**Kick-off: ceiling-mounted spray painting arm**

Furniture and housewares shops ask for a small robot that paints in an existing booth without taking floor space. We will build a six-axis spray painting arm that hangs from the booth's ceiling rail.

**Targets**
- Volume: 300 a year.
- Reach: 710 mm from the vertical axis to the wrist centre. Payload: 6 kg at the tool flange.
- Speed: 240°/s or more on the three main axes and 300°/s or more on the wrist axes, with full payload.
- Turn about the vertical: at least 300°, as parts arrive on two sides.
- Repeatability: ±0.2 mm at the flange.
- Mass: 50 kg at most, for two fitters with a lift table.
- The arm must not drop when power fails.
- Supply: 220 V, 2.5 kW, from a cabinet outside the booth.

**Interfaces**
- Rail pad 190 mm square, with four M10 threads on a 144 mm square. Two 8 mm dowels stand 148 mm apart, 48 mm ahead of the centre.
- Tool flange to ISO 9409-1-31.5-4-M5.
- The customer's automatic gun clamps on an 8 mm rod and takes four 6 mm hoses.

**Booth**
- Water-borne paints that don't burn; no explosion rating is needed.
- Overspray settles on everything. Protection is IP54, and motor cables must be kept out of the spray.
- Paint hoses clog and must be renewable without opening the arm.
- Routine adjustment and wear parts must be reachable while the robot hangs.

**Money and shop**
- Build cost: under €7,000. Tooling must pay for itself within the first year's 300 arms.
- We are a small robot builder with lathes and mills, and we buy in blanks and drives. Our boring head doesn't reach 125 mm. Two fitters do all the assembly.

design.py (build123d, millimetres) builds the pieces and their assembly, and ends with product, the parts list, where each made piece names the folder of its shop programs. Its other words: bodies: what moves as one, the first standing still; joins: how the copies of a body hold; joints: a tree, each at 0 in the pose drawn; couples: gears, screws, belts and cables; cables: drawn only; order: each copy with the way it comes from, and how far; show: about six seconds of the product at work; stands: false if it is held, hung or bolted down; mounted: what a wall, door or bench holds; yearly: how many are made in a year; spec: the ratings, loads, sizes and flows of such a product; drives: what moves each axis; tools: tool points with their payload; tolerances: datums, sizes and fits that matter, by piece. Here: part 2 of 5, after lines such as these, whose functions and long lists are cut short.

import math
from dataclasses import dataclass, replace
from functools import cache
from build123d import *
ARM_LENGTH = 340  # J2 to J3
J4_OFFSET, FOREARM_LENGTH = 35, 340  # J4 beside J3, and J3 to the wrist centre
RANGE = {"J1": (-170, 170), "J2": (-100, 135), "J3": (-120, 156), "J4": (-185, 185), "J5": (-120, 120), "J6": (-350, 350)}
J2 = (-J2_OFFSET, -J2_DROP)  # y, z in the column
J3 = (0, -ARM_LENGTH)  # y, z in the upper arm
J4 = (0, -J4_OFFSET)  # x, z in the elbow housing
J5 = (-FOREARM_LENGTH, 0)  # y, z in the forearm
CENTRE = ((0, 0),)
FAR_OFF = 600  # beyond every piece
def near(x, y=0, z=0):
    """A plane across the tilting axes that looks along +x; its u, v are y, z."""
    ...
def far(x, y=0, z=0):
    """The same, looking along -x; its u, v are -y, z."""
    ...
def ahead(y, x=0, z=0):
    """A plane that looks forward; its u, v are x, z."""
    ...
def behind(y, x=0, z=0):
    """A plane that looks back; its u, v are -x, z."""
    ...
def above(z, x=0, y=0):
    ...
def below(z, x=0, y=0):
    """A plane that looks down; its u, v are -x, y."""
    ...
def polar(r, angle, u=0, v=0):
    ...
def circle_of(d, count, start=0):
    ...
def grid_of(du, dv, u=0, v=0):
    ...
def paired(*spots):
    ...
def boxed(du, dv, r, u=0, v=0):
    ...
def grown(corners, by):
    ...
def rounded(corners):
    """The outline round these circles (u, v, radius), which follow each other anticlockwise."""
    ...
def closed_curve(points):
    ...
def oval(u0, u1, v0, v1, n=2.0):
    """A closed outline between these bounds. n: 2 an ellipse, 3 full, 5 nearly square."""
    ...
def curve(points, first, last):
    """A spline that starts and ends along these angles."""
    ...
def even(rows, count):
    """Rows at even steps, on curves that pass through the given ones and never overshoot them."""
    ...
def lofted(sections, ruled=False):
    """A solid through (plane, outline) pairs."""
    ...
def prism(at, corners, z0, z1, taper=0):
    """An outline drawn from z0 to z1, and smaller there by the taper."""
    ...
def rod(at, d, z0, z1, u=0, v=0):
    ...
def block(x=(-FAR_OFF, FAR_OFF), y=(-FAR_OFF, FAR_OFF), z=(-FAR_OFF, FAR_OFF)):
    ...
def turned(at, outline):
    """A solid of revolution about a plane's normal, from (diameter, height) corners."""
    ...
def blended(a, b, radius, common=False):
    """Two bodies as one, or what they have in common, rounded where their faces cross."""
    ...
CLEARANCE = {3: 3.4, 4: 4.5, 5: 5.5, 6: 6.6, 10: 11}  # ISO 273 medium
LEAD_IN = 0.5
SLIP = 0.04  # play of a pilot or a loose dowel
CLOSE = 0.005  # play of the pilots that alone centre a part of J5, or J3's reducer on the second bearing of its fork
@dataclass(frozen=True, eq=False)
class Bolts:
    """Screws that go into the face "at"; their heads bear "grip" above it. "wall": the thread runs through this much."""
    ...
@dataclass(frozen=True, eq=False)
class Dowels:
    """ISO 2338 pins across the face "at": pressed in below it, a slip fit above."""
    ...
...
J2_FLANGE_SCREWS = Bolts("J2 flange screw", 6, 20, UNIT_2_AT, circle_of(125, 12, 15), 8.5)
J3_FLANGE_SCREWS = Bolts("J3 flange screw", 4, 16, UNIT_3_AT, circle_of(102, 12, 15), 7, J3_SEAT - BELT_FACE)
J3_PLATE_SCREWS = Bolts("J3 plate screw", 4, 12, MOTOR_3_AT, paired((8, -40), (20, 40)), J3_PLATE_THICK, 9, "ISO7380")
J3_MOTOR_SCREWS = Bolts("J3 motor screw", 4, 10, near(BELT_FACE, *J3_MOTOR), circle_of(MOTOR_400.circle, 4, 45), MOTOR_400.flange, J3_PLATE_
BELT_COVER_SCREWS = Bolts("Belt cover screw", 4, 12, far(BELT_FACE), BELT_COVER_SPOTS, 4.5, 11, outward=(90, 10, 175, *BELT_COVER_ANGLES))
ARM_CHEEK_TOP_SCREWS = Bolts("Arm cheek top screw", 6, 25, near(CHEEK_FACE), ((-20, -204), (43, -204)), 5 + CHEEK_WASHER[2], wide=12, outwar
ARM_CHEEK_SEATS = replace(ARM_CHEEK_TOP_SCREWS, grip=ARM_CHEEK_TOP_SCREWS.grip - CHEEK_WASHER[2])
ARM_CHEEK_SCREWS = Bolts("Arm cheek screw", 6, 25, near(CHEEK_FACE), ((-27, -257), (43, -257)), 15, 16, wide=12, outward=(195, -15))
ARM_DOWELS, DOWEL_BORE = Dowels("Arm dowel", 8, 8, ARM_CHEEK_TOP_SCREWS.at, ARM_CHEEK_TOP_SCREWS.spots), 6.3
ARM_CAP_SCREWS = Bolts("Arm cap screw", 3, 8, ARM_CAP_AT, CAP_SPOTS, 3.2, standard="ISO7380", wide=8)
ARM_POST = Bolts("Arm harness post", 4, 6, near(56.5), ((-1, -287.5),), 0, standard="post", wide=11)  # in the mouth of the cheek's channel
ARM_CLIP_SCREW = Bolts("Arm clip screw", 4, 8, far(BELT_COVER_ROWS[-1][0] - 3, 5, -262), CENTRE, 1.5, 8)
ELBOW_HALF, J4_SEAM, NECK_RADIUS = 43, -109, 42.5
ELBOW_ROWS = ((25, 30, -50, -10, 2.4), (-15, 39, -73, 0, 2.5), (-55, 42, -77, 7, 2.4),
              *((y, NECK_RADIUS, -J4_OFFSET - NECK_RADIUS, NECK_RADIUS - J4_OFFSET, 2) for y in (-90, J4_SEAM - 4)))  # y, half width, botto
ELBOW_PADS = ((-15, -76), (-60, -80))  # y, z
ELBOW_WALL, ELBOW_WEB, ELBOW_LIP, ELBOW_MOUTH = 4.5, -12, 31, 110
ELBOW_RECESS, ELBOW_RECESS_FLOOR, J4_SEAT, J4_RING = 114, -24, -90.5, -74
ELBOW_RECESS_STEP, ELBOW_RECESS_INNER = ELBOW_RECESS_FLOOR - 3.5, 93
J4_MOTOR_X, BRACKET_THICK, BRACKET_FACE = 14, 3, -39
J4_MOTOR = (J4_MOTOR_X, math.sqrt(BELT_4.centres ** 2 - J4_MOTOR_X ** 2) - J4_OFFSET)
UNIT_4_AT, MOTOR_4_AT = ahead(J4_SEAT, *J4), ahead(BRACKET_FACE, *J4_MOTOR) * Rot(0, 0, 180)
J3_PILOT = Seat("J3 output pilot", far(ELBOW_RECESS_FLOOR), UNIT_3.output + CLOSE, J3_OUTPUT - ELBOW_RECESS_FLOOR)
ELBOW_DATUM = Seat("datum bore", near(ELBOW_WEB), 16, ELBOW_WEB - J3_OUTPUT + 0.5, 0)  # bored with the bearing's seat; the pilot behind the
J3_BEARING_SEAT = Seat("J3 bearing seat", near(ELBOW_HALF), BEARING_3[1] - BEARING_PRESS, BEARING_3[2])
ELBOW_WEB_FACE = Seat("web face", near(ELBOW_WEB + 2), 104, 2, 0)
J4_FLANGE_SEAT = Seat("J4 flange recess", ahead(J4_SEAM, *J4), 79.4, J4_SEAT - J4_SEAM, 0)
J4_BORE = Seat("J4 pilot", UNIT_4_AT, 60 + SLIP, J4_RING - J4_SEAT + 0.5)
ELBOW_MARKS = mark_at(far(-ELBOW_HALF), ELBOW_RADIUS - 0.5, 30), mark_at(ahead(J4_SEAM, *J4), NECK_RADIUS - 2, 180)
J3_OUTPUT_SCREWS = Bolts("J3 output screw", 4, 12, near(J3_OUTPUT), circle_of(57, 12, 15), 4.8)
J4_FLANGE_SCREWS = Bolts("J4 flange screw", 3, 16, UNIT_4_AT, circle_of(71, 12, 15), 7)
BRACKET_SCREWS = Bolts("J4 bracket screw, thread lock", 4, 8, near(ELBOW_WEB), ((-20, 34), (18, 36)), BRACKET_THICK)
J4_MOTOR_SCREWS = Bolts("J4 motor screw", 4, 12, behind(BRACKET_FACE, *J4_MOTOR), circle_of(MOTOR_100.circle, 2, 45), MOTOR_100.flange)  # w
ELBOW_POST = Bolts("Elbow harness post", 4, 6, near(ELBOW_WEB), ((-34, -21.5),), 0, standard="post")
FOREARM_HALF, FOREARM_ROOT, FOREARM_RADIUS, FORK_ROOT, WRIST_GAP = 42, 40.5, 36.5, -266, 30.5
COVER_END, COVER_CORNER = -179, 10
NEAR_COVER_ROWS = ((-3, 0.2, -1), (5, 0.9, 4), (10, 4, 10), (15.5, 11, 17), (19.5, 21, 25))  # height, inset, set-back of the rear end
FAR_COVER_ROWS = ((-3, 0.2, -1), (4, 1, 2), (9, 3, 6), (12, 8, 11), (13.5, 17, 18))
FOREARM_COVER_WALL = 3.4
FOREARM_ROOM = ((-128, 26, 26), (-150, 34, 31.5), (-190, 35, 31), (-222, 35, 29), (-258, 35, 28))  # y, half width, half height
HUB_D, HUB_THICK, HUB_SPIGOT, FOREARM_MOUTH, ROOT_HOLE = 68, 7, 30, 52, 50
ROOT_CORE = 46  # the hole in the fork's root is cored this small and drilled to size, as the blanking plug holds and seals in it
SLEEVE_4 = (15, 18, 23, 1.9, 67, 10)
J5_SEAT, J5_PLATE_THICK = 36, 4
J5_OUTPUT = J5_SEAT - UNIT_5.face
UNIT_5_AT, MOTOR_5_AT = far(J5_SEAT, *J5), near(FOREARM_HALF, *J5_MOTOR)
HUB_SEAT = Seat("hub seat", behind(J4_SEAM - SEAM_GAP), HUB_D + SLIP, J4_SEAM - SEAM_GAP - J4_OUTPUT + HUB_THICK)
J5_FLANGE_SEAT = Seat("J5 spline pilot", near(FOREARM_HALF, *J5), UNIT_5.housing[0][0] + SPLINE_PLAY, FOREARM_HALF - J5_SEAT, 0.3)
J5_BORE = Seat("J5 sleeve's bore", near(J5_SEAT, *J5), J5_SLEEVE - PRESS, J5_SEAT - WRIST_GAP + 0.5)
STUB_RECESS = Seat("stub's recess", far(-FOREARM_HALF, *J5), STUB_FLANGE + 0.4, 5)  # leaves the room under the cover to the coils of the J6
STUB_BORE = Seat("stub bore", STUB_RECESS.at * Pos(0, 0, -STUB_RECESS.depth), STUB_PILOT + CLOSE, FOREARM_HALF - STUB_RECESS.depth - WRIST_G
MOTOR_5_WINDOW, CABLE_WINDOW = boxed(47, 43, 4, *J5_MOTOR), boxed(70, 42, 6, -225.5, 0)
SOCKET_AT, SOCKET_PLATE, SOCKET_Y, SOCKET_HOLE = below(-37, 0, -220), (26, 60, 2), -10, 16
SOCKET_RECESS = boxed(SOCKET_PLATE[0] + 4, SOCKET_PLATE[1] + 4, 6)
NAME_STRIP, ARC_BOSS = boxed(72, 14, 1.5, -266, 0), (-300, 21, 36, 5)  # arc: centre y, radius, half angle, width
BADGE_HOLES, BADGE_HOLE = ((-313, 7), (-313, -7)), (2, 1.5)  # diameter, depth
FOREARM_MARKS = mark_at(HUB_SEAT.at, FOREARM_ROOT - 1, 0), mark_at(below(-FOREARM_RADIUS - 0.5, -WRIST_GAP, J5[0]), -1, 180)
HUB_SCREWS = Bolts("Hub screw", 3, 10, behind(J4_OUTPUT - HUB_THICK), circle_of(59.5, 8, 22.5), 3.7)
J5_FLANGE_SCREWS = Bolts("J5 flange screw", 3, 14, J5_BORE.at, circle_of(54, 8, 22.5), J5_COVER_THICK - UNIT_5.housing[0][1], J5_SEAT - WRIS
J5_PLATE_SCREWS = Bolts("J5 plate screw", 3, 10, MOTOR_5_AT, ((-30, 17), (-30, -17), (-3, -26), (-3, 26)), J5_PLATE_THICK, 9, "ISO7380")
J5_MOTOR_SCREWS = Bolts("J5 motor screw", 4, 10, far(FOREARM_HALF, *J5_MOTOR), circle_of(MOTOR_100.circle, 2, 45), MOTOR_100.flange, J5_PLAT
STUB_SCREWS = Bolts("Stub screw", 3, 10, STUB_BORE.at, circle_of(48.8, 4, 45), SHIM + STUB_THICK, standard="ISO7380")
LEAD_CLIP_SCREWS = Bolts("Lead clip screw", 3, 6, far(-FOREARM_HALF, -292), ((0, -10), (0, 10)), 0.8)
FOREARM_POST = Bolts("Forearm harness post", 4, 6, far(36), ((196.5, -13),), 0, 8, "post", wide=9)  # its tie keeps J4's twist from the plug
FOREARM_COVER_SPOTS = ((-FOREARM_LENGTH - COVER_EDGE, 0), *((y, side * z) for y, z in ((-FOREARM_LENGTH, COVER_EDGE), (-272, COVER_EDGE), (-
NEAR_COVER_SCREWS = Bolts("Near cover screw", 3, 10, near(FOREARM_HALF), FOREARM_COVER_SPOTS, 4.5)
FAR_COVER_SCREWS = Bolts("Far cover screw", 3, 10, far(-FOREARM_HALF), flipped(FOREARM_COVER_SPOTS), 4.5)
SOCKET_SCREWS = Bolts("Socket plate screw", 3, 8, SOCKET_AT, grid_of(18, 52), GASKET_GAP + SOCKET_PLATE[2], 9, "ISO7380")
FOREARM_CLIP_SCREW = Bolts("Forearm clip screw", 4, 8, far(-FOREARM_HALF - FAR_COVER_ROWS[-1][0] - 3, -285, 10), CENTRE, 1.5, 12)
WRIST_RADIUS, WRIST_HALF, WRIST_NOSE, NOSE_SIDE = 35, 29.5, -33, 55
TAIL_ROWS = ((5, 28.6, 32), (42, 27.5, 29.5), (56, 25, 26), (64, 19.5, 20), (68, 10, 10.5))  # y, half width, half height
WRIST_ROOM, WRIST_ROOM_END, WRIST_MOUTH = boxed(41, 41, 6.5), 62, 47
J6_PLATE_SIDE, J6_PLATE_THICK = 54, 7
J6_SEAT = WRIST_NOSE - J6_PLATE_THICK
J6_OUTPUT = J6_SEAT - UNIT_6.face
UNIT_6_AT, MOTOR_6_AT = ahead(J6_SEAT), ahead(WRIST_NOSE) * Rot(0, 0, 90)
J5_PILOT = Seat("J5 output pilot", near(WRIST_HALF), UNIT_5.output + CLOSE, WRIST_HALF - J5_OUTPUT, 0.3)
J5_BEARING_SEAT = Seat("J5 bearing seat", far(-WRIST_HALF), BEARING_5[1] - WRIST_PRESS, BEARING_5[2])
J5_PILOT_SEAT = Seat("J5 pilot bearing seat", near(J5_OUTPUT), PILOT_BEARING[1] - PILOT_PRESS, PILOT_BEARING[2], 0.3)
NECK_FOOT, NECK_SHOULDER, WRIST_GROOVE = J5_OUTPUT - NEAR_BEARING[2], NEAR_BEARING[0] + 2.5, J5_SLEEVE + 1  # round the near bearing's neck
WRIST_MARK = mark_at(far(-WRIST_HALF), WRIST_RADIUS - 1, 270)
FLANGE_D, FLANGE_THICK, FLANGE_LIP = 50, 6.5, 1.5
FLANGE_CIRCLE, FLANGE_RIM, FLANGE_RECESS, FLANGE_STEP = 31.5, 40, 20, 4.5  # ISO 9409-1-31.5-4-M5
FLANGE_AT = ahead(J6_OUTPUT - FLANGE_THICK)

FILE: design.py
J6_MARK, FLANGE_MARK = mark_at(above(UNIT_6.housing[-1][2]), FLANGE_D / 2 - 0.5, 180), mark_at(below(-FLANGE_THICK - FLANGE_LIP), FLANGE_D / 2 - 0.5, 0)
ADAPTER_D, ADAPTER_THICK, PIN_D, PIN_END = 52, 9, 18, 34
ROD_D, ROD_HEIGHT, ROD_ENDS, GUN_OFFSET = 8, 21, (-56, 4), 46
ROD_FLAT, ROD_FLAT_WIDTH = 0.5, 6  # under each set screw

J5_OUTPUT_SCREWS = Bolts("J5 output screw", 4, 10, near(J5_OUTPUT), circle_of(19.5, 8, 22.5), UNIT_5.face - UNIT_5.hub, 8)
J6_PLATE_SCREWS = Bolts("J6 plate screw", 4, 12, ahead(WRIST_NOSE), grid_of(43, 43), 4)
J6_UNIT_SCREWS = Bolts("J6 unit screw", 3, 10, behind(J6_SEAT), circle_of(44, 4, 22.5), 3.7)
J6_MOTOR_SCREWS = Bolts("J6 motor screw", 3, 10, behind(WRIST_NOSE), circle_of(MOTOR_50.circle, 4, 45), MOTOR_50.flange, J6_PLATE_THICK)
J6_END_SCREW = Bolts("J6 end screw, thread lock", MOTOR_50.end_screw, 8, MOTOR_6_AT * Pos(0, 0, MOTOR_50.shaft_length), CENTRE, 2.5)  # holds the wave generator
# between the flange's threads, on a circle that passes 38 N m by friction
J6_OUTPUT_SCREWS = Bolts("J6 output screw", 3, 8, ahead(J6_OUTPUT), tuple(polar(15, angle) for angle in (120, 150, 210, 240, 300, 330)), 3)
ADAPTER_SCREWS = Bolts("Adapter screw, thread lock", 5, 10, FLANGE_AT, circle_of(FLANGE_CIRCLE, 4), 4, FLANGE_THICK)
NIPPLE = Bolts("Grease nipple", 3, 4, above(J6_PLATE_SIDE / 2, 0, WRIST_NOSE - J6_PLATE_THICK / 2), CENTRE, 0)
FLANGE_DOWEL = Dowels("Flange dowel", 5, 8, *other_side(FLANGE_AT, (polar(FLANGE_CIRCLE / 2, 45),)), 0)  # pressed into the adapter


# ---------------------------------------------------------------- base and rear lid
def base_barrel(wall=0):
    points = [(r - wall, 0, z) for r, z in BASE_FLARE]
    side = Edge.make_spline(points, [(0, 0, -1), (0.1, 0, -1)])
    ends = Wire.make_polygon([points[-1], (0, 0, points[-1][2]), (0, 0, points[0][2]), points[0]], close=False)
    return Rot(0, 0, 90) * Solid.revolve(Face(Wire([side, *ends.edges()])), 360, Axis.Z)


def box_body(rows, wall=0):
    return lofted((behind(y), oval(wall - w, w - wall, z0 + wall, z1 - wall, BOX_FULL)) for y, w, z0, z1 in even(rows, 9))


def base_skin():
    return blended(base_barrel(), box_body(BOX_ROWS), 5)


def base_plate(top=0):
    """The slab from which the plate is milled; its underside has the mould's draft."""
    half, rise = PLATE_SIDE / 2 + 9, 0.85
    section = ((0, -PLATE_THICK - rise), (half, rise - PLATE_THICK), (half, top), (-half, top), (-half, rise - PLATE_THICK))
    return Solid.extrude(ahead(half) * Face(Wire.make_polygon(section)), (0, -2 * half, 0))


def base_collar():
    top = BASE_FLARE[0][0]
    return turned(above(-PLATE_THICK), ((0, 1), (2 * top + 5.6, 1), (2 * top + 5.6, 0), (2 * top + 1.5, -3), (2 * top - 1, -8), (0, -8)))


def base_bosses():
    """The name's pad, the stop's boss, which runs out at the mould's parting, and the hose clip's."""
    x, y, _ = STOP_AT.position
    return [base_barrel(-NAME_PAD_HEIGHT) & prism(near(0), NAME_PAD, 35, 90, 2), clip_boss(BASE_CLIP_SCREW),
            prism(above(0), ((x, y, STOP_BOSS / 2), (0, y - 2.5, STOP_BOSS / 2 + 3.5)), J1_SEAM - 6, J1_SEAT + BULKHEAD - 1)]


def clip_boss(screw, stock=0):
    return turned(screw.at, ((0, stock), (13, stock), (15, -5), (0, -5)))


@cache
def base_room(stock=0):
    """The hollow of barrel and box; the machined pads stand higher by the stock."""
    with BuildPart() as room:
        add([base_barrel(BASE_WALL), box_body(BOX_ROWS, BASE_WALL)])
        keep(block(z=(J1_SEAT + BULKHEAD, -PLATE_THICK - 0.5)))
        boss(above(0), BASE_MOUTH, -PLATE_THICK - 1, 9)
        boss(above(0), 15, -PLATE_THICK - 9, 9, FIXTURE_SPOTS)
        for side in (1, -1):  # ledges under the motor plate
            pocket(above(0), boxed(48, 56, 8, side * 60, 0), J1_PLATE_Z - 17, J1_PLATE_Z - 3)
            pocket(above(0), boxed(LEDGE_RIB_WIDTH, LEDGE_RIB_WIDTH, 4, side * (LEDGE_RIB_FACE + LEDGE_RIB_WIDTH / 2), 0), J1_SEAT, J1_PLATE_Z - 10)
        bore(J1_PLATE_SCREWS.at, J1_PAD - 2, -4, stock, J1_PLATE_SCREWS.spots + BASE_POSTS.spots)
        bosses(LID_SCREWS, 6.5, -17, 10)
        bosses(BASE_EARTH_SCREW, 6.5, -17, 10)
        bosses(J1_LOCK_SCREWS, 5, -18, 0)
        bore(J1_LOCK_SCREWS.at, JACK + 1.5, -4, stock, J1_LOCK_SCREWS.spots)
        bore(STOP_AT, STOP_BOSS - 2, -STOP_DEPTH, 0)  # boss for the stop pin
    return room.part


def make_base():
    with BuildPart() as base:
        pad(above(0), boxed(PLATE_SIDE, PLATE_SIDE, PLATE_CORNER), -PLATE_THICK - 1, 0)
        keep(base_plate(1))
        add([base_skin(), base_collar(), *base_bosses()])
        keep(block(y=(-FAR_OFF, LID_FACE), z=(J1_SEAM, 0)))
        cut(base_room())
        bore(below(0), BOLT_SEAT_D, BOLT_SEAT, BOLT_SEAT + 4, grid_of(BOLT_SEAT_SPREAD, BOLT_SEAT_SPREAD))
        bore(STOP_AT, STOP_PIN, -STOP_DEPTH - 1, 1)
        slots(STOP_AT, CENTRE, 0, *STOP_SLOT, -STOP_ROOT, 1)
        bore(STOP_SCREW.at, STOP_SCREW.size, -STOP_SCREW.length - STOP_FLAT, 2)
        for at in NAME_PAD_HOLES:
            bore(at, BADGE_HOLE[0], -BADGE_HOLE[1], 1)
        zero_marks(BASE_MARK)
        seat(BASE_COVER_SEAT, J1_FLANGE_SEAT, J1_BORE)
        cleared(CEILING_BOLTS)
        reamed(CEILING_DOWELS, slip=True)
        tapped(BASE_COVER_SCREWS, J1_FLANGE_SCREWS, J1_PLATE_SCREWS, J1_LOCK_SCREWS, LID_SCREWS, BASE_EARTH_SCREW, BASE_POSTS, BASE_CLIP_SCREW)
    return base.part


@cache
def lid_room(stock=0):
    with BuildPart() as room:
        add(box_body(LID_ROWS, LID_WALL))
        keep(block(y=(0, LID_BACK - LID_BACK_WALL)))
        bosses(LID_SCREWS, 8, -10, 60)
        bore(BOARD_AT, 9, -20, stock, BOARD_SCREWS.spots)
    return room.part


@cache
def make_rear_lid():
    with BuildPart() as lid:
        add(box_body(LID_ROWS))
        keep(block(y=(LID_FACE + GASKET_GAP, LID_BACK)))
        cut(lid_room())
        for u, v in CONNECTORS:
            pocket(behind(LID_BACK) * Pos(u, v), CONNECTOR_HOLE, -LID_BACK_WALL - 1, 1)
        cleared(LID_SCREWS, LID_BACK - LID_FACE + 1)
        tapped(CONNECTOR_SCREWS, BOARD_SCREWS)
    return lid.part


# ---------------------------------------------------------------- column, its cheek and the shoulder cover
def pear(radius, front, back):
    """The column from the side: round at J2, a neck, and a scoop that runs out at the skirt."""
    a, b, top = polar(radius, 150, *J2), polar(radius, 8, *J2), J1_SEAM + 12
    c, d = (min(front - 40, -90), SCOOP_Z + 10), (max(back + 40, 92), SCOOP_Z + 2)
    return Wire([Edge.make_three_point_arc(a, polar(radius, 270, *J2), b), curve([b, (back - 8, NECK_Z - 22), (back + 5, NECK_Z + 12), d], 98, 30),
                 *Wire.make_polygon([d, (d[0], top), (c[0], top), c], close=False).edges(),
                 curve([c, (front - 7, NECK_Z + 22), (front - 1, NECK_Z - 8), a], -35, 240)])


@cache
def column_skin(wall=0):
    """Column, cheek and shoulder cover as one body."""
    dome = lofted((above(z), oval(wall - w, w - wall, y - d + wall, y + d - wall)) for z, w, y, d in even(COLUMN_ROWS, 20))
    rows = [(-x, *rest) for x, *rest in PEAR_ROWS[:0:-1]] + list(PEAR_ROWS)
    sides = lofted((near(x), pear(r - wall, front + wall, back - wall)) for x, r, front, back in even(rows, 13))
    return (dome & sides).solid() if wall else blended(dome, sides, 4, common=True)


def stop_lug():
    """The wedge on the skirt that meets the J1 stop; its root flares into the skirt."""
    return Rot(0, 0, LUG_ANGLE) * lofted((ahead(-r), rounded(boxed(2 * w, top - bottom, 2.5, 0, (top + bottom) / 2))) for r, w, top, bottom in even(LUG_ROWS, 7))


@cache
def shoulder_gap():
    """The room for the upper arm between the cheeks, with the J2 unit's nose."""
    with BuildPart() as gap:
        with BuildSketch(Plane(near(FAR_CHEEK))) as side:
            Polygon((-150, -460), (150, -460), (150, ROOF), (-62, ROOF), (-150, ROOF + 50), align=None)
        extrude(side.sketch, 170)
        add(Solid.extrude(side.sketch.face(), (-LEDGE, 0, 0)) & block(z=(LEDGE_Z, 0)))
        boss(near(0, *J2), NOSE_ROOM, NOSE_FLOOR, 0)
    return gap.part


@cache
def column_room(stock=0):
    """The cable chamber under J1, its channel to the cheek, and the hollow of the neck."""
    with BuildPart() as room:
        add(column_skin(COLUMN_WALL))
        keep(block(x=(-FAR_OFF, 28), z=(ROOF + COLUMN_WALL, COLUMN_FLOOR)) + block(x=(-FAR_OFF, FAR_CHEEK - LEDGE - COLUMN_WALL), y=(-52, 44), z=(-284, ROOF + 10)))
        bore(GUARD_SCREWS.at, 14, -40, 1, GUARD_SCREWS.spots)
        boss(above(0), CHAMBER, ROOF - 1, COLUMN_FLOOR)
        pad(near(0), boxed(CHANNEL, 44, 8, 0, ROOF + 4), 0, CHEEK_FACE + 10)
        bore(COLUMN_EARTH_SCREWS.at, COLUMN_EARTH_SCREWS.pocket, -6, stock, COLUMN_EARTH_SCREWS.spots)
    return room.part


def make_column():
    with BuildPart() as column:
        add([column_skin(), stop_lug()])
        keep(block(x=(COLUMN_CAP, FAR_OFF), z=(-FAR_OFF, J1_SEAM - SEAM_GAP)))
        cut(shoulder_gap(), block(x=(CHEEK_FACE, FAR_OFF), z=(-FAR_OFF, CHEEK_TOP)), column_room())
        bore(above(0), SKIRT_ROOM, SKIRT_FLOOR, 0)
        seat(J1_PILOT, SLEEVE_SEAT, SLEEVE_HOLE, J2_PILOT)
        bore(DRAIN_AT, DRAIN, -1, 20)
        zero_marks(COLUMN_MARK)
        slots(LEDGE_NOTCH, ((LEDGE_NOTCH_RUN / 2, 0),), 0, LEDGE_NOTCH_RUN, LEDGE_NOTCH_SIZE[0], -LEDGE_NOTCH_SIZE[1], 1)
        cleared(J1_OUTPUT_SCREWS, J1_OUTPUT - COLUMN_FLOOR + 1)
        cleared(J2_OUTPUT_SCREWS, J2_OUTPUT - COLUMN_CAP + 1)
        reamed_through_cheek(CHEEK_DOWELS)
        tapped(CHEEK_SCREWS, GUARD_SCREWS, COLUMN_CAP_SCREWS, COLUMN_CLIP_SCREW, COLUMN_EARTH_SCREWS)
    return column.part


def spigot(at, bearing, gap):
    """The neck for a bearing's inner ring, from a face that lies this gap away from it. The reducer alone locates the link along its axis."""
    d, top, shoulder = bearing[0] - NECK_PLAY, gap + bearing[2], bearing[0] + 6
    return turned(at, ((0, -1), (shoulder, -1), (shoulder, gap - FLOAT), (d, gap - FLOAT), (d, top - LEAD_IN), (d - 2 * LEAD_IN, top), (0, top)))


def make_column_cheek():
    with BuildPart() as cheek:
        add(column_skin())
        keep(block(x=(CHEEK_FACE, SHOULDER_JOINT), z=(-FAR_OFF, CHEEK_TOP - 0.5)))
        add(spigot(far(CHEEK_FACE, *J2), BEARING_2, CHEEK_FACE - BARREL_HALF))
        seat(CHEEK_BORE)
        zero_marks(CHEEK_MARK)
        pocket(near(0), CHEEK_WINDOW, CHEEK_FACE - 1, SHOULDER_JOINT + 1)
        cleared(CHEEK_SCREWS, SHOULDER_JOINT - CHEEK_FACE + 1)
        bore(CHEEK_DOWELS.at, CHEEK_DOWELS.hole(False), 0, SHOULDER_JOINT - CHEEK_FACE, CHEEK_DOWELS.spots)
        tapped(COVER_SCREWS, COVER_NECK_SCREWS, COVER_TOP_SCREWS, RING_SCREWS)
    return cheek.part


@cache
def shoulder_room():
    with BuildPart() as room:
        add(column_skin(COVER_WALL))
        keep(block(x=(SHOULDER_JOINT - 8, FAR_OFF), z=(-FAR_OFF, CHEEK_TOP - 0.5 - COVER_WALL)))
        for screws in (COVER_SCREWS, COVER_NECK_SCREWS, COVER_TOP_SCREWS):
            bosses(screws, 8, -10, 45)
        bore(HOSE_BOSS, 14, -18, 5)
    return room.part


def hose_boss(stock=0):
    return turned(HOSE_BOSS, ((0, stock), (13.5, stock), (15, -8), (20, -14), (20, -17), (0, -17)))


@cache
def make_shoulder_cover():
    with BuildPart() as cover:
        add([column_skin(), hose_boss()])
        keep(block(x=(SHOULDER_JOINT + GASKET_GAP, FAR_OFF), z=(-FAR_OFF, CHEEK_TOP - 0.5)))
        cut(shoulder_room())
        for screws in (COVER_SCREWS, COVER_NECK_SCREWS, COVER_TOP_SCREWS):
            cleared(screws, screws.grip + 16)
        tapped(HOSE_PLATE_SCREW)
    return cover.part


# ---------------------------------------------------------------- black caps
def cap_outline(share=1.0):
    """An egg, round below the axis, with its tip along v."""
    return closed_curve([polar(share * (CAP_RADIUS + CAP_TIP * max(0, math.sin(math.radians(a))) ** 3), a) for a in range(-90, 270, 15)])


def cap_skin():
    return lofted((above(z), cap_outline(r / CAP_RADIUS)) for z, r in even(CAP_ROWS, 20))


@cache
def cap_room():
    with BuildPart() as room:
        add(lofted((above(z - CAP_WALL), cap_outline((r - 4) / CAP_RADIUS)) for z, r in even(((-3, 54), (5, 53), (7.6, 45), (10, 30), (11.5, 14)), 20)))
        bore(above(0), 13, -10, 10, CAP_SPOTS)
    return room.part


@cache
def make_cap():
    with BuildPart() as cap:
        add(cap_skin())
        keep(block(z=(GASKET_GAP, FAR_OFF)))
        cut(cap_room())
        cleared(ARM_CAP_SCREWS.seen_from(ARM_CAP_AT), 12)
    return cap.part


# ---------------------------------------------------------------- upper arm, its cheek and the belt cover
def arm_outline(inset):
    """The upper arm from the side: round at both axes, waisted, bowed backward."""
    r2, r3 = SHOULDER_RADIUS + 1.5 - inset, ELBOW_RADIUS + 2 - inset
    a, b, c, d = polar(r2, -20), polar(r2, 205), polar(r3, 168, *J3), polar(r3, 2, *J3)
    return Wire([Edge.make_three_point_arc(a, (0, r2), b), curve([b, *((f + inset, z) for z, f, _ in ARM_EDGE), c], 295, 258),
                 Edge.make_three_point_arc(c, polar(r3, 270, *J3), d), curve([d, *((k - inset, z) for z, _, k in ARM_EDGE[::-1]), a], 92, 70)])


def arm_flank(half):
    """The section whose crowned sides are the arm's."""
    edge, crown, reach = half - 2 * ARM_CROWN, half + 0.8 * ARM_CROWN, 90
    return Wire([Edge.make_three_point_arc((edge, -reach), (crown, 0), (edge, reach)), Edge.make_line((edge, reach), (-edge, reach)),
                 Edge.make_three_point_arc((-edge, reach), (-crown, 0), (-edge, -reach)), Edge.make_line((-edge, -reach), (edge, -reach))])

def arm_groove(side):
    """The groove down the front (-1) or the back (1), which widens over the fork."""
    edge = arm_outline(0).edges().filter_by(GeomType.BSPLINE).sort_by(Axis.X)[0 if side < 0 else -1]
    path = sorted(((p.Y, p.X) for p in edge.positions([k / 40 for k in range(41)])), reverse=True)
    sections = []
    for z, half, deep in even(GROOVE, 16):
        (z0, y0), (z1, y1) = next(((p, q) for p, q in zip(path, path[1:]) if q[0] <= z), path[-2:])
        y = y0 + (y1 - y0) * (z - z0) / (z1 - z0)
        floor, out = y - side * deep, y + side * 8
        sections.append((above(z), Wire.make_polygon([(3 - half, floor), (half - 3, floor), (half + 9, out), (-half - 9, out)])))
    return lofted(sections)


def barrel_groove():
    """The groove goes on round the barrel."""
    r = SHOULDER_RADIUS + 1.5
    section = Face(Wire.make_polygon([(x, *polar(radius, -24)) for x, radius in ((-9, r - 1.3), (9, r - 1.3), (14, r + 2), (-14, r + 2))]))
    return Solid.revolve(section, 234, Axis.X)


def belt_cover_top(back=0):
    return ((0, BELT_COVER_TOP - BELT_COVER_ROUND - back, BELT_COVER_ROUND), (0, -ARM_LENGTH, 80))


@cache
def arm_skin():
    """Upper arm and its cheek as one body."""
    with BuildPart() as skin:
        add(lofted((above(z), arm_flank(half)) for z, half in even(ARM_WIDTH, 20)))
        boss(near(0), 2 * SHOULDER_RADIUS + 6, -BARREL_HALF - 4, BARREL_HALF + 4)
        keep(lofted((near(x), arm_outline(4.5 * (x / 90) ** 2)) for x in (-95, 0, 95)))
        fillet([e for e in skin.edges() if e.length > 80 and e.bounding_box().size.X > 3 and abs(e.center().X) > 30], ARM_EDGE_RADIUS)
        add(prism(near(0), belt_cover_top(), BELT_FACE - 4, -38) & lofted(((near(x), arm_outline(inset)) for x, inset in ((BELT_FACE - 6, 2.2), (-36, 1.3))), True))  # land for the belt cover
        cut(arm_groove(-1), arm_groove(1))
        cut(barrel_groove())
    return skin.part


def neck_sweep(angle, offset, wall=0):
    """The room that the elbow housing's neck takes at this end of J3's range."""
    return rod(Pos(0, *J3) * Rot(90 - angle, 0, 0) * ahead(0, 0, offset - J4_OFFSET), 2 * (FORK_HALF - 0.3 + wall), 25, 135)


@cache
def fork_gap(stock=0):
    """The room for the elbow housing, and the near prong's, which is the cheek."""
    with BuildPart() as gap:
        pad(ahead(0), ((0, ARCH_Z, FORK_HALF), (0, -ARM_LENGTH - 60, FORK_HALF)), -80, 80)
        add([block((0, 100), (-80, 80), (-ARM_LENGTH - 80, STUB_END)), neck_sweep(RANGE["J3"][0], -5), neck_sweep(RANGE["J3"][1], 1)])
        if not stock:
            boss(near(0, *J3), PRONG_CLEARED, -FORK_HALF, 100)
        bore(near(0, *J3), J3_BOSS, -FORK_HALF - 1, J3_SEAT + stock)
    return gap.part


@cache
def arm_room():
    with BuildPart() as room:
        add(lofted((above(z), rounded(boxed(x0 + x1, y1 - y0, 7, (x1 - x0) / 2, (y0 + y1) / 2))) for z, x0, x1, y0, y1 in even(ARM_ROOM, 16)))
        cut(neck_sweep(RANGE["J3"][0], -5, 4.5), neck_sweep(RANGE["J3"][1], 1, 4.5), block(x=(-FAR_OFF, BARREL_RING), z=(-SHOULDER_RADIUS, 0)),
            block(x=(BARREL_LIP, FAR_OFF), z=(-SHOULDER_RADIUS, 0)))
        for u, v in ARM_CHEEK_TOP_SCREWS.spots:
            pocket(near(0), ((u, v, 6.5), (u + math.copysign(10, u), v - 30, 18)), 28, 60)
        boss(near(0), BARREL_ROOM, BARREL_RING, BARREL_LIP)
        boss(near(0), BARREL_MOUTH, BARREL_LIP, BARREL_HALF + 6)
        pad(near(0), MOTOR_3_WINDOW, BELT_FACE - 6, -30)
        pad(near(0), ARM_WINDOW, 38, CHEEK_FACE + 20)
    return room.part


def make_upper_arm():
    with BuildPart() as arm:
        add(arm_skin())
        cut(block(x=(CHEEK_FACE, FAR_OFF), z=(-FAR_OFF, ARM_CHEEK_TOP)), block(x=(-FAR_OFF, BELT_FACE), z=(-FAR_OFF, BELT_COVER_TOP + 5)),
            block(x=(BARREL_HALF, FAR_OFF), z=(BARREL_FOOT, FAR_OFF)), block(x=(-FAR_OFF, -BARREL_HALF), z=(BARREL_FOOT, FAR_OFF)))
        cut(fork_gap(), arm_room())
        seat(J2_FLANGE_SEAT, J2_BORE, J2_BEARING_SEAT, J3_BORE)
        reamed_through_cheek(ARM_DOWELS)
        zero_marks(*ARM_MARKS)
        tapped(J2_FLANGE_SCREWS, J3_FLANGE_SCREWS, J3_PLATE_SCREWS, BELT_COVER_SCREWS, ARM_CHEEK_TOP_SCREWS, ARM_CHEEK_SCREWS)
    return arm.part


def cap_pad(stock=0):
    return lofted(((ARM_CAP_AT * Pos(0, 0, z), cap_outline(share)) for z, share in ((-14, 1.012), (stock, 0.996))), True)


@cache
def arm_cheek_room():
    """The cable channel from the arm to the cap, and the room under the cap."""
    with BuildPart() as room:
        rows = ((-196, 58), (-235, 66), (-280, 76), (-305, 78))  # z, x of the channel's roof
        add(lofted((above(z), rounded(boxed(x - 42, 40, 6, (x + 42) / 2, J3_MOTOR_Y - 3))) for z, x in even(rows, 8)))
        cut(block(x=(-FAR_OFF, CHEEK_FACE + 4), z=(-FAR_OFF, -245)))
        boss(near(0, *J3), CHEEK_ROOM, 51, ARM_CAP + 6)
        boss(near(0, *J3), SPIGOT_3_BORE, ELBOW_HALF - BEARING_3[2] - 6, 52)
    return room.part


def make_arm_cheek():
    with BuildPart() as cheek:
        add(arm_skin())
        keep(block(x=(CHEEK_FACE, FAR_OFF), z=(-FAR_OFF, ARM_CHEEK_TOP - ARM_CHEEK_GAP)) + block(x=(FORK_HALF, FAR_OFF), z=(-FAR_OFF, STUB_END - 1)))
        add([cap_pad(), spigot(far(FORK_HALF, *J3), BEARING_3, FORK_HALF - ELBOW_HALF)])
        cut(block(x=(ARM_CAP, FAR_OFF)), arm_cheek_room())
        cleared(ARM_CHEEK_SEATS, 20)
        cleared(ARM_CHEEK_SCREWS, 30)
        bore(ARM_DOWELS.at, ARM_DOWELS.hole(False), 0, ARM_CHEEK_SEATS.grip, ARM_DOWELS.spots)
        bore(ARM_POST.at, ARM_POST.pocket, 0, ARM_CAP, ARM_POST.spots)
        tapped(ARM_CAP_SCREWS, ARM_POST)
    return cheek.part


@cache
def belt_cover_skin(wall=0):
    rows = even([(x + wall * min(k / 3, 1), inset + wall * (1 - 0.12 * k), back + wall) for k, (x, inset, back) in enumerate(BELT_COVER_ROWS)], 12)
    sides = lofted((near(x), arm_outline(inset)) for x, inset, _ in rows)
    top = lofted((near(x + 0.5 - k / 11), rounded(belt_cover_top(back))) for k, (x, _, back) in enumerate(rows))
    return (sides & top).solid()


@cache
def belt_cover_room():
    with BuildPart() as room:
        add(belt_cover_skin(3.8))
        bosses(BELT_COVER_SCREWS, 7, -10, 35)
    return room.part


@cache
def make_belt_cover():
    with BuildPart() as cover:
        add([belt_cover_skin(), clip_boss(ARM_CLIP_SCREW)])
        keep(block(x=(-FAR_OFF, BELT_FACE - GASKET_GAP)))
        cut(belt_cover_room())
        cleared(BELT_COVER_SCREWS, BELT_FACE - BELT_COVER_ROWS[-1][0] + 1.5)
        tapped(ARM_CLIP_SCREW)
    return cover.part


# ---------------------------------------------------------------- elbow housing
def elbow_barrel(wall=0):
    return lofted((near(x), Pos(-3.2 * k, 2.4 * k) * Rot(0, 0, 200) * Wire.make_circle(61.5 + 6 * k - wall)) for x, k in ((-48, 0), (0, 1), (48, 0)))


def elbow_neck(wall=0):
    return lofted((ahead(y), oval(wall - w, w - wall, z0 + wall, z1 - wall, n)) for y, w, z0, z1, n in even(ELBOW_ROWS, 12))


@cache
def elbow_skin():
    with BuildPart() as skin:
        add(blended(elbow_barrel(), elbow_neck(), 4))
        for y, z in ELBOW_PADS:
            add(lofted(((near(x), rounded(boxed(12 - taper, 14 - taper, 1.2, y, z + 7))) for x, taper in ((-17, 1), (0, 0), (17, 1))), True))
    return skin.part


@cache
def elbow_room(stock=0):
    with BuildPart() as room:
        add([elbow_barrel(ELBOW_WALL), elbow_neck(ELBOW_WALL)])
        keep(block((ELBOW_WEB + 2, ELBOW_LIP), (J4_RING, FAR_OFF)))
        boss(near(0), ELBOW_MOUTH, ELBOW_LIP - 1, ELBOW_HALF + 6)
        pad(ahead(0), ((*J4, 23), (*J4_MOTOR, 22)), 43, 60.5)  # room for the belt
        boss(ahead(0, *J4), 66, 60, -J4_RING)
    return room.part


def elbow_recess():
    """The hollow round the J3 unit's flange."""
    floor, step, mouth = ELBOW_RECESS_FLOOR, ELBOW_RECESS_STEP, -ELBOW_HALF - 6
    return turned(near(0), ((0, floor), (ELBOW_RECESS_INNER, floor), (ELBOW_RECESS_INNER + 3, step), (ELBOW_RECESS - 1, step), (ELBOW_RECESS + 0.5, mouth), (0, mouth)))


def make_elbow_housing():
    with BuildPart() as housing:
        add(elbow_skin())
        keep(block((-ELBOW_HALF, ELBOW_HALF), (J4_SEAM, FAR_OFF)))
        cut(elbow_room(), elbow_recess())
        seat(J3_PILOT, J3_BEARING_SEAT, ELBOW_WEB_FACE, ELBOW_DATUM, J4_FLANGE_SEAT, J4_BORE)
        cleared(J3_OUTPUT_SCREWS, ELBOW_WEB - J3_OUTPUT + 1)
        tapped(J4_FLANGE_SCREWS, BRACKET_SCREWS, ELBOW_POST)
        zero_marks(*ELBOW_MARKS)
    return housing.part


# ---------------------------------------------------------------- forearm and its covers
@cache
def forearm_skin(stock=0):
    with BuildPart() as skin:
        add(lofted((near(x), rounded(((*J5, FOREARM_RADIUS + 1.5 - inset), (J4_SEAM + 30, 0, 38.5 - inset)))) for x, inset in ((-46, 1.8), (0, 0), (46, 1.8))))
        keep(turned(behind(0) * Rot(0, 0, 90), ((0, J4_SEAM + 4), (2 * FOREARM_ROOT - 1, J4_SEAM + 4), (124, -225), (124, -400), (0, -400))))
        with BuildSketch(Plane(ahead(0))) as section:  # the flat sides have their draft
            side = FOREARM_HALF + 0.1 + stock
            Polygon((side, -45), (side + 1, 0), (side, 45), (-side, 45), (-side - 1, 0), (-side, -45), align=None)
        extrude(section.sketch, FAR_OFF, mode=Mode.INTERSECT)
    return skin.part


@cache
def forearm_room():
    with BuildPart() as room:
        add(lofted((ahead(y), oval(-w, w, -h, h, 2 + min(2, (w - 26) / 4))) for y, w, h in even(FOREARM_ROOM, 12)))
        boss(ahead(0), FOREARM_MOUTH - 1, -J4_SEAM - 6, 129)
        boss(ahead(0), ROOT_CORE, 250, -FORK_ROOT + 6)
        pad(near(0), MOTOR_5_WINDOW, 15, FOREARM_HALF + 6)
        pad(near(0), CABLE_WINDOW, -FOREARM_HALF - 6, -15)
    return room.part


def wrist_gap(stock=0):
    return boxed(2 * (WRIST_GAP - stock), 160, 10.5, 0, FORK_ROOT - 80 - stock)


def make_forearm():
    with BuildPart() as forearm:
        add(forearm_skin())
        keep(block(y=(-FAR_OFF, J4_SEAM - SEAM_GAP)))
        cut(*(block(x, (-FAR_OFF, COVER_END + 1)) for x in ((FOREARM_HALF, FAR_OFF), (-FAR_OFF, -FOREARM_HALF))))
        pocket(SOCKET_AT, SOCKET_RECESS, 0, 5)
        pocket(above(0), wrist_gap(), -50, 50)
        cut(forearm_room())
        seat(HUB_SEAT, J5_FLANGE_SEAT, J5_BORE, STUB_RECESS, STUB_BORE)
        bore(ahead(FORK_ROOT), ROOT_HOLE, -10, 6)
        bore(SOCKET_AT, SOCKET_HOLE, -12, 1, ((0, SOCKET_Y),))
        bore(FOREARM_POST.at, FOREARM_POST.pocket, 0, 4, FOREARM_POST.spots)
        tapped(HUB_SCREWS, J5_FLANGE_SCREWS, J5_PLATE_SCREWS, STUB_SCREWS, LEAD_CLIP_SCREWS, NEAR_COVER_SCREWS, FAR_COVER_SCREWS, SOCKET_SCREWS, FOREARM_POST)
        zero_marks(*FOREARM_MARKS)
    return forearm.part


def forearm_cover_skin(rows, side, wall=0):
    def outline(inset, back):
        corner = FOREARM_RADIUS - COVER_CORNER - 0.8 * inset
        return rounded(((*J5, FOREARM_RADIUS - inset), *((COVER_END - COVER_CORNER - back, z, COVER_CORNER - 0.2 * inset) for z in (-corner, corner))))

    rows = [(height - wall * k / (len(rows) - 1), inset + wall * (1 - 0.08 * k), back + wall) for k, (height, inset, back) in enumerate(rows)]
    return lofted((near(side * (FOREARM_HALF + height)), outline(inset, back)) for height, inset, back in even(rows, 16))


@cache
def forearm_cover_room(rows, side):
    with BuildPart() as room:
        add(forearm_cover_skin(rows, side, FOREARM_COVER_WALL))
        bore(near(0), 10, -FAR_OFF, FAR_OFF, FOREARM_COVER_SPOTS)
    return room.part


def near_cover_marks():
    """The raised strip for the name and the curved boss ahead of it."""
    top = FOREARM_HALF + NEAR_COVER_ROWS[-1][0]
    y, r, angle, width = ARC_BOSS
    spine = Wire([Edge.make_three_point_arc(*(polar(r, 180 + a, y, 0) for a in (-angle, 0, angle)))])
    foot, head = (spine.offset_2d(half) for half in (width / 2 + 0.5, width / 2 - 0.5))
    return [prism(near(top), NAME_STRIP, -1, 0.8, 0.5), lofted(((near(top - 2.5), foot), (near(top + 1.5), head)), True)]


@cache
def make_near_forearm_cover():
    with BuildPart() as cover:
        add([forearm_cover_skin(NEAR_COVER_ROWS, 1), *near_cover_marks()])
        keep(block(x=(FOREARM_HALF + GASKET_GAP, FAR_OFF)))
        cut(forearm_cover_room(NEAR_COVER_ROWS, 1))
        cleared(NEAR_COVER_SCREWS, 20)
        bore(near(FOREARM_HALF + NEAR_COVER_ROWS[-1][0]), BADGE_HOLE[0], -BADGE_HOLE[1], 1, BADGE_HOLES)
    return cover.part


@cache
def make_far_forearm_cover():
    with BuildPart() as cover:
        add([forearm_cover_skin(FAR_COVER_ROWS, -1), clip_boss(FOREARM_CLIP_SCREW)])
        keep(block(x=(-FAR_OFF, -FOREARM_HALF - GASKET_GAP)))
        cut(forearm_cover_room(FAR_COVER_ROWS, -1))
        cleared(FAR_COVER_SCREWS, 15)
        tapped(FOREARM_CLIP_SCREW)
    return cover.part


# ---------------------------------------------------------------- wrist body
def wrist_drum():
    """The drum round J5, wider than it is milled, with the tail that hides the J6 motor."""
    tail = lofted((behind(y), oval(-w, w, -h, h, 2.8)) for y, w, h in even(TAIL_ROWS, 12))
    return blended(rod(near(0), 2 * WRIST_RADIUS, -WRIST_HALF - 4, WRIST_HALF + 4), tail, 3)


def wrist_nose(stock=0):
    """Square, with the draft of its sides."""
    half = NOSE_SIDE / 2
    corners = ((half - 5, half - 5, 5), (5 - half, half - 5, 5), (-half - 0.6 + 5, 0, 5), (5 - half, 5 - half, 5), (half - 5, 5 - half, 5), (half + 0.6 - 5, 0, 5))
    return prism(ahead(0), corners, 0, stock - WRIST_NOSE)


@cache
def wrist_room():
    with BuildPart() as room:
        pad(ahead(0), WRIST_ROOM, -30, 6 - WRIST_NOSE)
        spin(((0, 29), (39, 29), (38, WRIST_ROOM_END - 9), (28, WRIST_ROOM_END - 2), (14, WRIST_ROOM_END), (0, WRIST_ROOM_END)), behind(0))
        boss(far(0), WRIST_MOUTH, 0, WRIST_HALF + 6)
    return room.part


def make_wrist_body():
    with BuildPart() as wrist:
        add([wrist_drum(), wrist_nose()])
        keep(block((-WRIST_HALF, WRIST_HALF), (WRIST_NOSE, FAR_OFF)))
        cut(wrist_room())
        seat(J5_PILOT, J5_PILOT_SEAT, J5_BEARING_SEAT)
        bore(near(0), PILOT_BEARING[1] - 2, 0, J5_OUTPUT)
        neck, floor, top = NEAR_BEARING[0] - CLOSE, NECK_FOOT - FLOAT, WRIST_HALF
        spin(((WRIST_GROOVE, top), (WRIST_GROOVE, floor), (NECK_SHOULDER, floor), (NECK_SHOULDER, NECK_FOOT), (neck, NECK_FOOT), (neck, top - LEAD_IN), (neck - 2 * LEAD_IN, top)),
             near(0), Mode.SUBTRACT)
        tapped(J5_OUTPUT_SCREWS, J6_PLATE_SCREWS)
        zero_marks(WRIST_MARK)
    return wrist.part


# ---------------------------------------------------------------- sheet pieces
def make_base_cover():
    with BuildPart() as cover:
        boss(above(0), BASE_COVER_SEAT.d - 1, 0, BASE_COVER_THICK)
        cleared(BASE_COVER_SCREWS.seen_from(BASE_COVER_SCREWS.at))
    return cover.part


def motor_plate(motor, corners, thick, screws, slide):
    """Carries a motor on its pilot, and slides in slots; the motor stands on its underside."""
    pad(above(0), corners, 0, thick)
    bore(above(0), motor.pilot + 0.3, 0, thick)
    slots(above(0), screws.spots, slide, SLOT_TRAVEL, CLEARANCE[screws.size], 0, thick)


J1_PLATE_BEND = J1_EAR_FACE - J1_PLATE_THICK  # y at which the ears' bends begin; their inside radius is one thickness


def j1_ear_outline(side):
    """x and height over the plate's underside; it widens round its screw."""
    (inner, outer), root, top = J1_EAR_EDGES, 2 * J1_PLATE_THICK, J1_EAR_TOP - J1_PLATE_Z
    return [(side * x, z) for x, z in ((inner, root), (J1_PLATE_HALF, root), (outer, root + 4), (outer, top), (inner, top))][::side]


def j1_plate_flat():
    """What stays flat: a fork round the reducer's pulley, so the belt goes on through it and it slides out backward past sleeve and harness."""
    half, (x, y) = J1_PLATE_HALF, J1_PLATE_SCREWS.spots[0]
    with BuildSketch() as flat:
        Polygon((-half, J1_PRONG_TIP), (half, J1_PRONG_TIP), (half, J1_PLATE_BEND), (-half, J1_PLATE_BEND), align=None)
        Circle(round(BELT_1.outside) / 2 + 3.5, mode=Mode.SUBTRACT)
        with Locations((0, J1_PLATE_BEND)):  # relief between the ears
            Rectangle(2 * J1_EAR_EDGES[0], 2, mode=Mode.SUBTRACT)
        with Locations((x, y + J1_SLACK - 10), (-x, y + J1_SLACK - 10)):
            SlotCenterToCenter(20, SHOULDER[0] + 0.3, 90, mode=Mode.SUBTRACT)
        with Locations((0, BELT_1.centres)):
            Circle(MOTOR_750.pilot / 2 + 0.15, mode=Mode.SUBTRACT)
    return flat.sketch


def make_j1_motor_plate():
    t, (inner, _) = J1_PLATE_THICK, J1_EAR_EDGES
    with BuildPart() as plate:
        extrude(j1_plate_flat(), t)
        for side in (1, -1):
            with BuildSketch(Plane(near(side * (inner + J1_PLATE_HALF) / 2, J1_PLATE_BEND, 2 * t))) as bend:
                Circle(2 * t)
                Circle(t, mode=Mode.SUBTRACT)
                Rectangle(2 * t, 2 * t, align=(Align.MIN, Align.MAX), mode=Mode.INTERSECT)
            extrude(bend.sketch, (J1_PLATE_HALF - inner) / 2, both=True)
            with BuildSketch(Plane(ahead(J1_EAR_FACE + t))) as ear:
                Polygon(*j1_ear_outline(side), align=None)
            extrude(ear.sketch, t)
        bore(J1_LOCK_SCREWS.seen_from(J1_PLATE_SCREWS.at).at, JACK, 0, JACK_LENGTH, J1_LOCK_SCREWS.spots)
        tapped(J1_MOTOR_SCREWS.seen_from(J1_PLATE_SCREWS.at))
    return plate.part


def make_j3_motor_plate():
    with BuildPart() as plate:
        motor_plate(MOTOR_400, paired((25, -41.5, 6), (26, 26, 5), (20, 41.5, 6)), J3_PLATE_THICK, J3_PLATE_SCREWS, 90)
        tapped(J3_MOTOR_SCREWS.seen_from(MOTOR_3_AT))
    return plate.part


def make_j5_motor_plate():
    with BuildPart() as plate:
        motor_plate(MOTOR_100, ((-32, -17, 4.5), (-4, -26, 4.5), (-1, -26, 4.5), (16.5, -16.5, 4.5), (16.5, 16.5, 4.5), (-1, 26, 4.5), (-4, 26, 4.5), (-32, 17, 4.5)), J5_PLATE_THICK, J5_PLATE_SCREWS, 0)
        tapped(J5_MOTOR_SCREWS.seen_from(MOTOR_5_AT))
    return plate.part


BRACKET_FOOT, BRACKET_TIP, BRACKET_SPAN = 25, J4_MOTOR_X + 20, (-13, 29)  # y of the foot's end, x of the face's end, z of their edges
BRACKET_EAR = ((-28, 20), (BRACKET_FOOT, 20), (BRACKET_FOOT, 43), (-18, 43), (-28, 40))  # y, z


def make_j4_motor_bracket():
    t, bottom, top = BRACKET_THICK, *BRACKET_SPAN
    with BuildPart() as bracket:
        with BuildSketch(Plane.XY.offset(bottom)) as section:
            Polygon((ELBOW_WEB, BRACKET_FOOT), (ELBOW_WEB, BRACKET_FACE - t), (BRACKET_TIP, BRACKET_FACE - t), (BRACKET_TIP, BRACKET_FACE),
                    (ELBOW_WEB + t, BRACKET_FACE), (ELBOW_WEB + t, BRACKET_FOOT), align=None)
            for corner, radius in (((ELBOW_WEB, BRACKET_FACE - t), 2 * t), ((ELBOW_WEB + t, BRACKET_FACE), t)):
                fillet(section.vertices().sort_by_distance(Vector(*corner))[0], radius)
        extrude(section.sketch, top - bottom)
        with BuildSketch(Plane(near(ELBOW_WEB))) as ear:
            Polygon(*BRACKET_EAR, align=None)
        extrude(ear.sketch, t)
        bore(MOTOR_4_AT, MOTOR_100.pilot + 0.3, 0, t)
        slots(BRACKET_SCREWS.at, BRACKET_SCREWS.spots, 90, SLOT_TRAVEL, CLEARANCE[4], 0, t)
        bore(J4_MOTOR_SCREWS.at, CLEARANCE[4], -t, 0, J4_MOTOR_SCREWS.spots)
    return bracket.part

def make_cable_guard():
    """A hat section under the column's roof, with its far end folded up; its origin lies on the roof."""
    t, (front, back) = GUARD_THICK, GUARD_SIDES
    with BuildPart() as guard:
        with BuildSketch(Plane(near(-GUARD_LENGTH / 2))) as section:
            Polygon((-GUARD_HALF, 0), (-GUARD_HALF, -t), (front, -t), (front, -GUARD_DEPTH), (back, -GUARD_DEPTH), (back, -t), (GUARD_HALF, -t), (GUARD_HALF, 0),
                    (back - t, 0), (back - t, t - GUARD_DEPTH), (front + t, t - GUARD_DEPTH), (front + t, 0), align=None)
            for y, inward in ((front, t), (back, -t)):
                for corner, radius in (((y, -t), t), ((y + inward, 0), 2 * t), ((y, -GUARD_DEPTH), 2 * t), ((y + inward, t - GUARD_DEPTH), t)):
                    fillet(section.vertices().sort_by_distance(Vector(*corner))[0], radius)
        extrude(section.sketch, GUARD_LENGTH)
        end, gap = -GUARD_LENGTH / 2, 0.3  # the flap's edges stand this far off the sides and the roof
        cut(block((end - 1, end + 2 * t), (front + 2.5 * t, back - 2.5 * t), (-GUARD_DEPTH - 1, 2 * t - GUARD_DEPTH)))  # with a slit at each end of the bend
        with BuildSketch(Plane(ahead(back - 3 * t))) as flap:
            Polygon((end, -gap), (end, -GUARD_DEPTH), (end + 3 * t, -GUARD_DEPTH), (end + 3 * t, t - GUARD_DEPTH), (end + t, t - GUARD_DEPTH), (end + t, -gap), align=None)
            for corner, radius in (((end, -GUARD_DEPTH), 2 * t), ((end + t, t - GUARD_DEPTH), t)):
                fillet(flap.vertices().sort_by_distance(Vector(*corner))[0], radius)
        extrude(flap.sketch, back - front - 6 * t)
        add(block((end, end + t), (front + t + gap, back - t - gap), (2.5 * t - GUARD_DEPTH, -gap)))
        cleared(GUARD_SCREWS.seen_from(above(ROOF)))
        cleared(EARTH_SCREWS.seen_from(above(ROOF)))
    return guard.part


def make_hose_plate():
    length, width, thick = HOSE_PLATE
    with BuildPart() as plate:
        pad(above(0), ((length / 2 - 6, 0, 6), (0, 0.01, width / 2), (6 - length / 2, 0, 6), (0, -0.01, width / 2)), 0, thick)
        bore(above(0), CLEARANCE[6], 0, thick)
        bore(above(0), CLEARANCE[4], 0, thick, paired((length / 2 - 7, 0)))
    return plate.part


def make_socket_plate():
    width, length, thick = SOCKET_PLATE
    with BuildPart() as plate:
        pad(above(0), boxed(width, length, 4), 0, thick)
        bore(above(0), 12.2, 0, thick, ((0, SOCKET_Y),))
        cleared(SOCKET_SCREWS.seen_from(SOCKET_AT))
    return plate.part


def gasket(cover, at):
    """Cut to the joint face of a cover; its origin lies on the face that the cover is screwed to."""
    plane = Plane(at).offset(GASKET_GAP)
    joint = max((f for f in cover.faces().filter_by(GeomType.PLANE) if abs(plane.to_local_coords(f.center()).Z) < 0.01), key=lambda f: f.area)
    with BuildPart() as sheet:
        extrude(Pos(0, 0, (GASKET_GAP - GASKET) / 2) * plane.to_local_coords(joint), GASKET, (0, 0, 1))
    return sheet.part


def make_base_gasket():
    with BuildPart() as sheet:
        boss(above(0), BASE_COVER_SEAT.d - 1, (GASKET_GAP - GASKET) / 2, (GASKET_GAP + GASKET) / 2)
        bore(above(0), BASE_MOUTH, -1, 1)
        bore(above(0), CLEARANCE[3], -1, 1, BASE_COVER_SCREWS.spots)
    return sheet.part


def make_lid_gasket():
    return gasket(make_rear_lid(), LID_SCREWS.at)


def make_shoulder_gasket():
    return gasket(make_shoulder_cover(), COVER_SCREWS.at)


def make_cap_gasket():
    return gasket(make_cap(), above(0))


def make_belt_gasket():
    return gasket(make_belt_cover(), BELT_COVER_SCREWS.at)


def make_forearm_gasket():
    return gasket(make_near_forearm_cover(), NEAR_COVER_SCREWS.at)


def make_socket_gasket():
    with BuildPart() as sheet:
        pad(above(0), boxed(*SOCKET_PLATE[:2], 4), (GASKET_GAP - GASKET) / 2, (GASKET_GAP + GASKET) / 2)
        bore(above(0), SOCKET_HOLE, -1, 1, ((0, SOCKET_Y),))
        bore(above(0), CLEARANCE[3], -1, 1, SOCKET_SCREWS.spots)
    return sheet.part


# Should spray get into the column's chamber, these two shut base and shoulder off from it: each cable has a hole of its own, which the squeeze closes on it.
# The knife cuts by which the cables go in are left out
def make_j1_grommet():
    with BuildPart() as grommet:
        boss(above(0), SLEEVE_1[0] + 2 * GROMMET_SQUEEZE, 0, GROMMET)
        for c in (*HARNESS, EARTH_WIRE):
            bore(above(0), c.d, 0, GROMMET, (c.at_j1,))
    return grommet.part


def make_cheek_grommet():
    with BuildPart() as grommet:
        pad(above(0), grown(CHEEK_WINDOW, GROMMET_SQUEEZE), 0, GROMMET)
        for c in HARNESS:
            bore(above(0), c.d, 0, GROMMET, ((c.y, CHEEK_ROWS[c.plugged]),))
    return grommet.part


def make_battery_board():
    length, width, thick = BOARD_SIZE
    with BuildPart() as board:
        pad(above(0), boxed(length, width, BOARD_CORNER), 0, thick)
        bore(above(0), 3.2, 0, thick, BOARD_SCREWS.spots)
        bore(above(0, 0, CELL_ROW), 2.64, 0, thick, ((-23.25, 6), (23.25, -6)))  # for the pegs of the AA holder
    return board.part


# ---------------------------------------------------------------- turned and milled pieces
def sleeve_outline(sizes):
    """Lines the hollow reducer and the hole behind it, so that the cables don't chafe."""
    hole, tube, flange, thick, length, nose = sizes
    return ((hole + 1, -nose), (tube - 2 * LEAD_IN, -nose), (tube, LEAD_IN - nose), (tube, -thick), (flange, -thick), (flange, 0), (tube, 0), (tube, length - LEAD_IN),
            (tube - 2 * LEAD_IN, length), (hole + 1, length), (hole, length - 0.5), (hole, 0.5 - nose))


def make_j1_sleeve():
    with BuildPart() as sleeve:
        spin(sleeve_outline(SLEEVE_1))
    return sleeve.part


def make_j4_sleeve():
    with BuildPart() as sleeve:
        spin(sleeve_outline(SLEEVE_4))
    return sleeve.part


def make_j2_cable_ring():
    m, screws, motor_end = MOTOR_750, RING_SCREWS.seen_from(RING_AT), MOTOR_2_AT.position.X - RING_AT.position.X
    brake, cap, step, top = 0.95 * m.frame + 2 * RING_GAP, m.cap + 2 * RING_GAP, motor_end + m.brake_end + RING_GAP, motor_end + m.length + 1
    wall, face = RING_WALL, screws.at.position.Z
    with BuildPart() as ring:
        spin(((brake, 0), (RING_PILOT - 2, 0), (RING_PILOT, 1), (RING_PILOT, 2 * wall), (brake + 2 * wall, 2 * wall), (brake + 2 * wall, step - 1.3), (brake - 2.6, step + wall),
              (cap + 2 * wall, step + wall), (cap + 2 * wall, top), (cap, top), (cap, step), (brake - 3.8, step), (brake, step - 1.9)))
        with BuildSketch(Plane(Rot(90, 0, 0) * Rot(0, RING_ANGLES[0] - RING_STEP, 0))) as comb:
            Polygon((brake / 2, 2 * wall), (RING_PILOT / 2, 2 * wall), (RING_PILOT / 2, RING_LENGTH), (brake / 2, RING_LENGTH), align=None)
        revolve(comb.sketch, Axis.Z, (len(HARNESS) + 1) * RING_STEP)
        for angle, spot in zip(RING_EAR_ANGLES, screws.spots):
            with BuildSketch(Plane(Rot(90, 0, 0) * Rot(0, angle, 0))) as ear:
                root, rim, tip = brake / 2 + 0.5, RING_PILOT / 2 - 0.4, math.hypot(*spot)
                Polygon((root, 1), (rim, 1), (rim, face), (tip, face), (tip, face + screws.grip), (root, face + screws.grip), align=None)
            extrude(ear.sketch, RING_EAR / 2, both=True)
        boss(screws.at, RING_EAR, 0, screws.grip, screws.spots)
        cleared(screws)
        for c, angle in zip(HARNESS, RING_ANGLES):
            slots(above(0), (polar(RING_RADIUS + RING_SLOT / 2, angle),), angle, RING_SLOT, c.d, 0, RING_LENGTH)
    return ring.part


STOP_OUTLINE = ((0, -STOP_DEPTH), (STOP_PIN - SLIP - 2, -STOP_DEPTH), (STOP_PIN - SLIP, 1 - STOP_DEPTH), (STOP_PIN - SLIP, STOP_LENGTH - 1), (STOP_PIN - SLIP - 2, STOP_LENGTH), (0, STOP_LENGTH))
STOP_FLAT_AT = behind(STOP_PIN / 2 - STOP_FLAT, 0, J1_SEAM - STOP_SCREW.at.position.Z)


def make_stop_pin():
    with BuildPart() as pin:
        spin(STOP_OUTLINE)
        pocket(STOP_FLAT_AT, boxed(2 * STOP_PIN, STOP_FLAT_WIDTH, 1), 0, 2 * STOP_FLAT)
    return pin.part


def hollow_pulley_outline(belt, unit, screws, top):
    """It fits over the unit's input hub; the screws' heads lie in its recess."""
    pilot = unit.shaft + SLIP
    return ((unit.bore, 0), (pilot, 0), (pilot, -1.5), (belt.outside, -1.5), (belt.outside, top), (unit.shaft, top), (unit.shaft, screws.grip), (unit.bore, screws.grip))
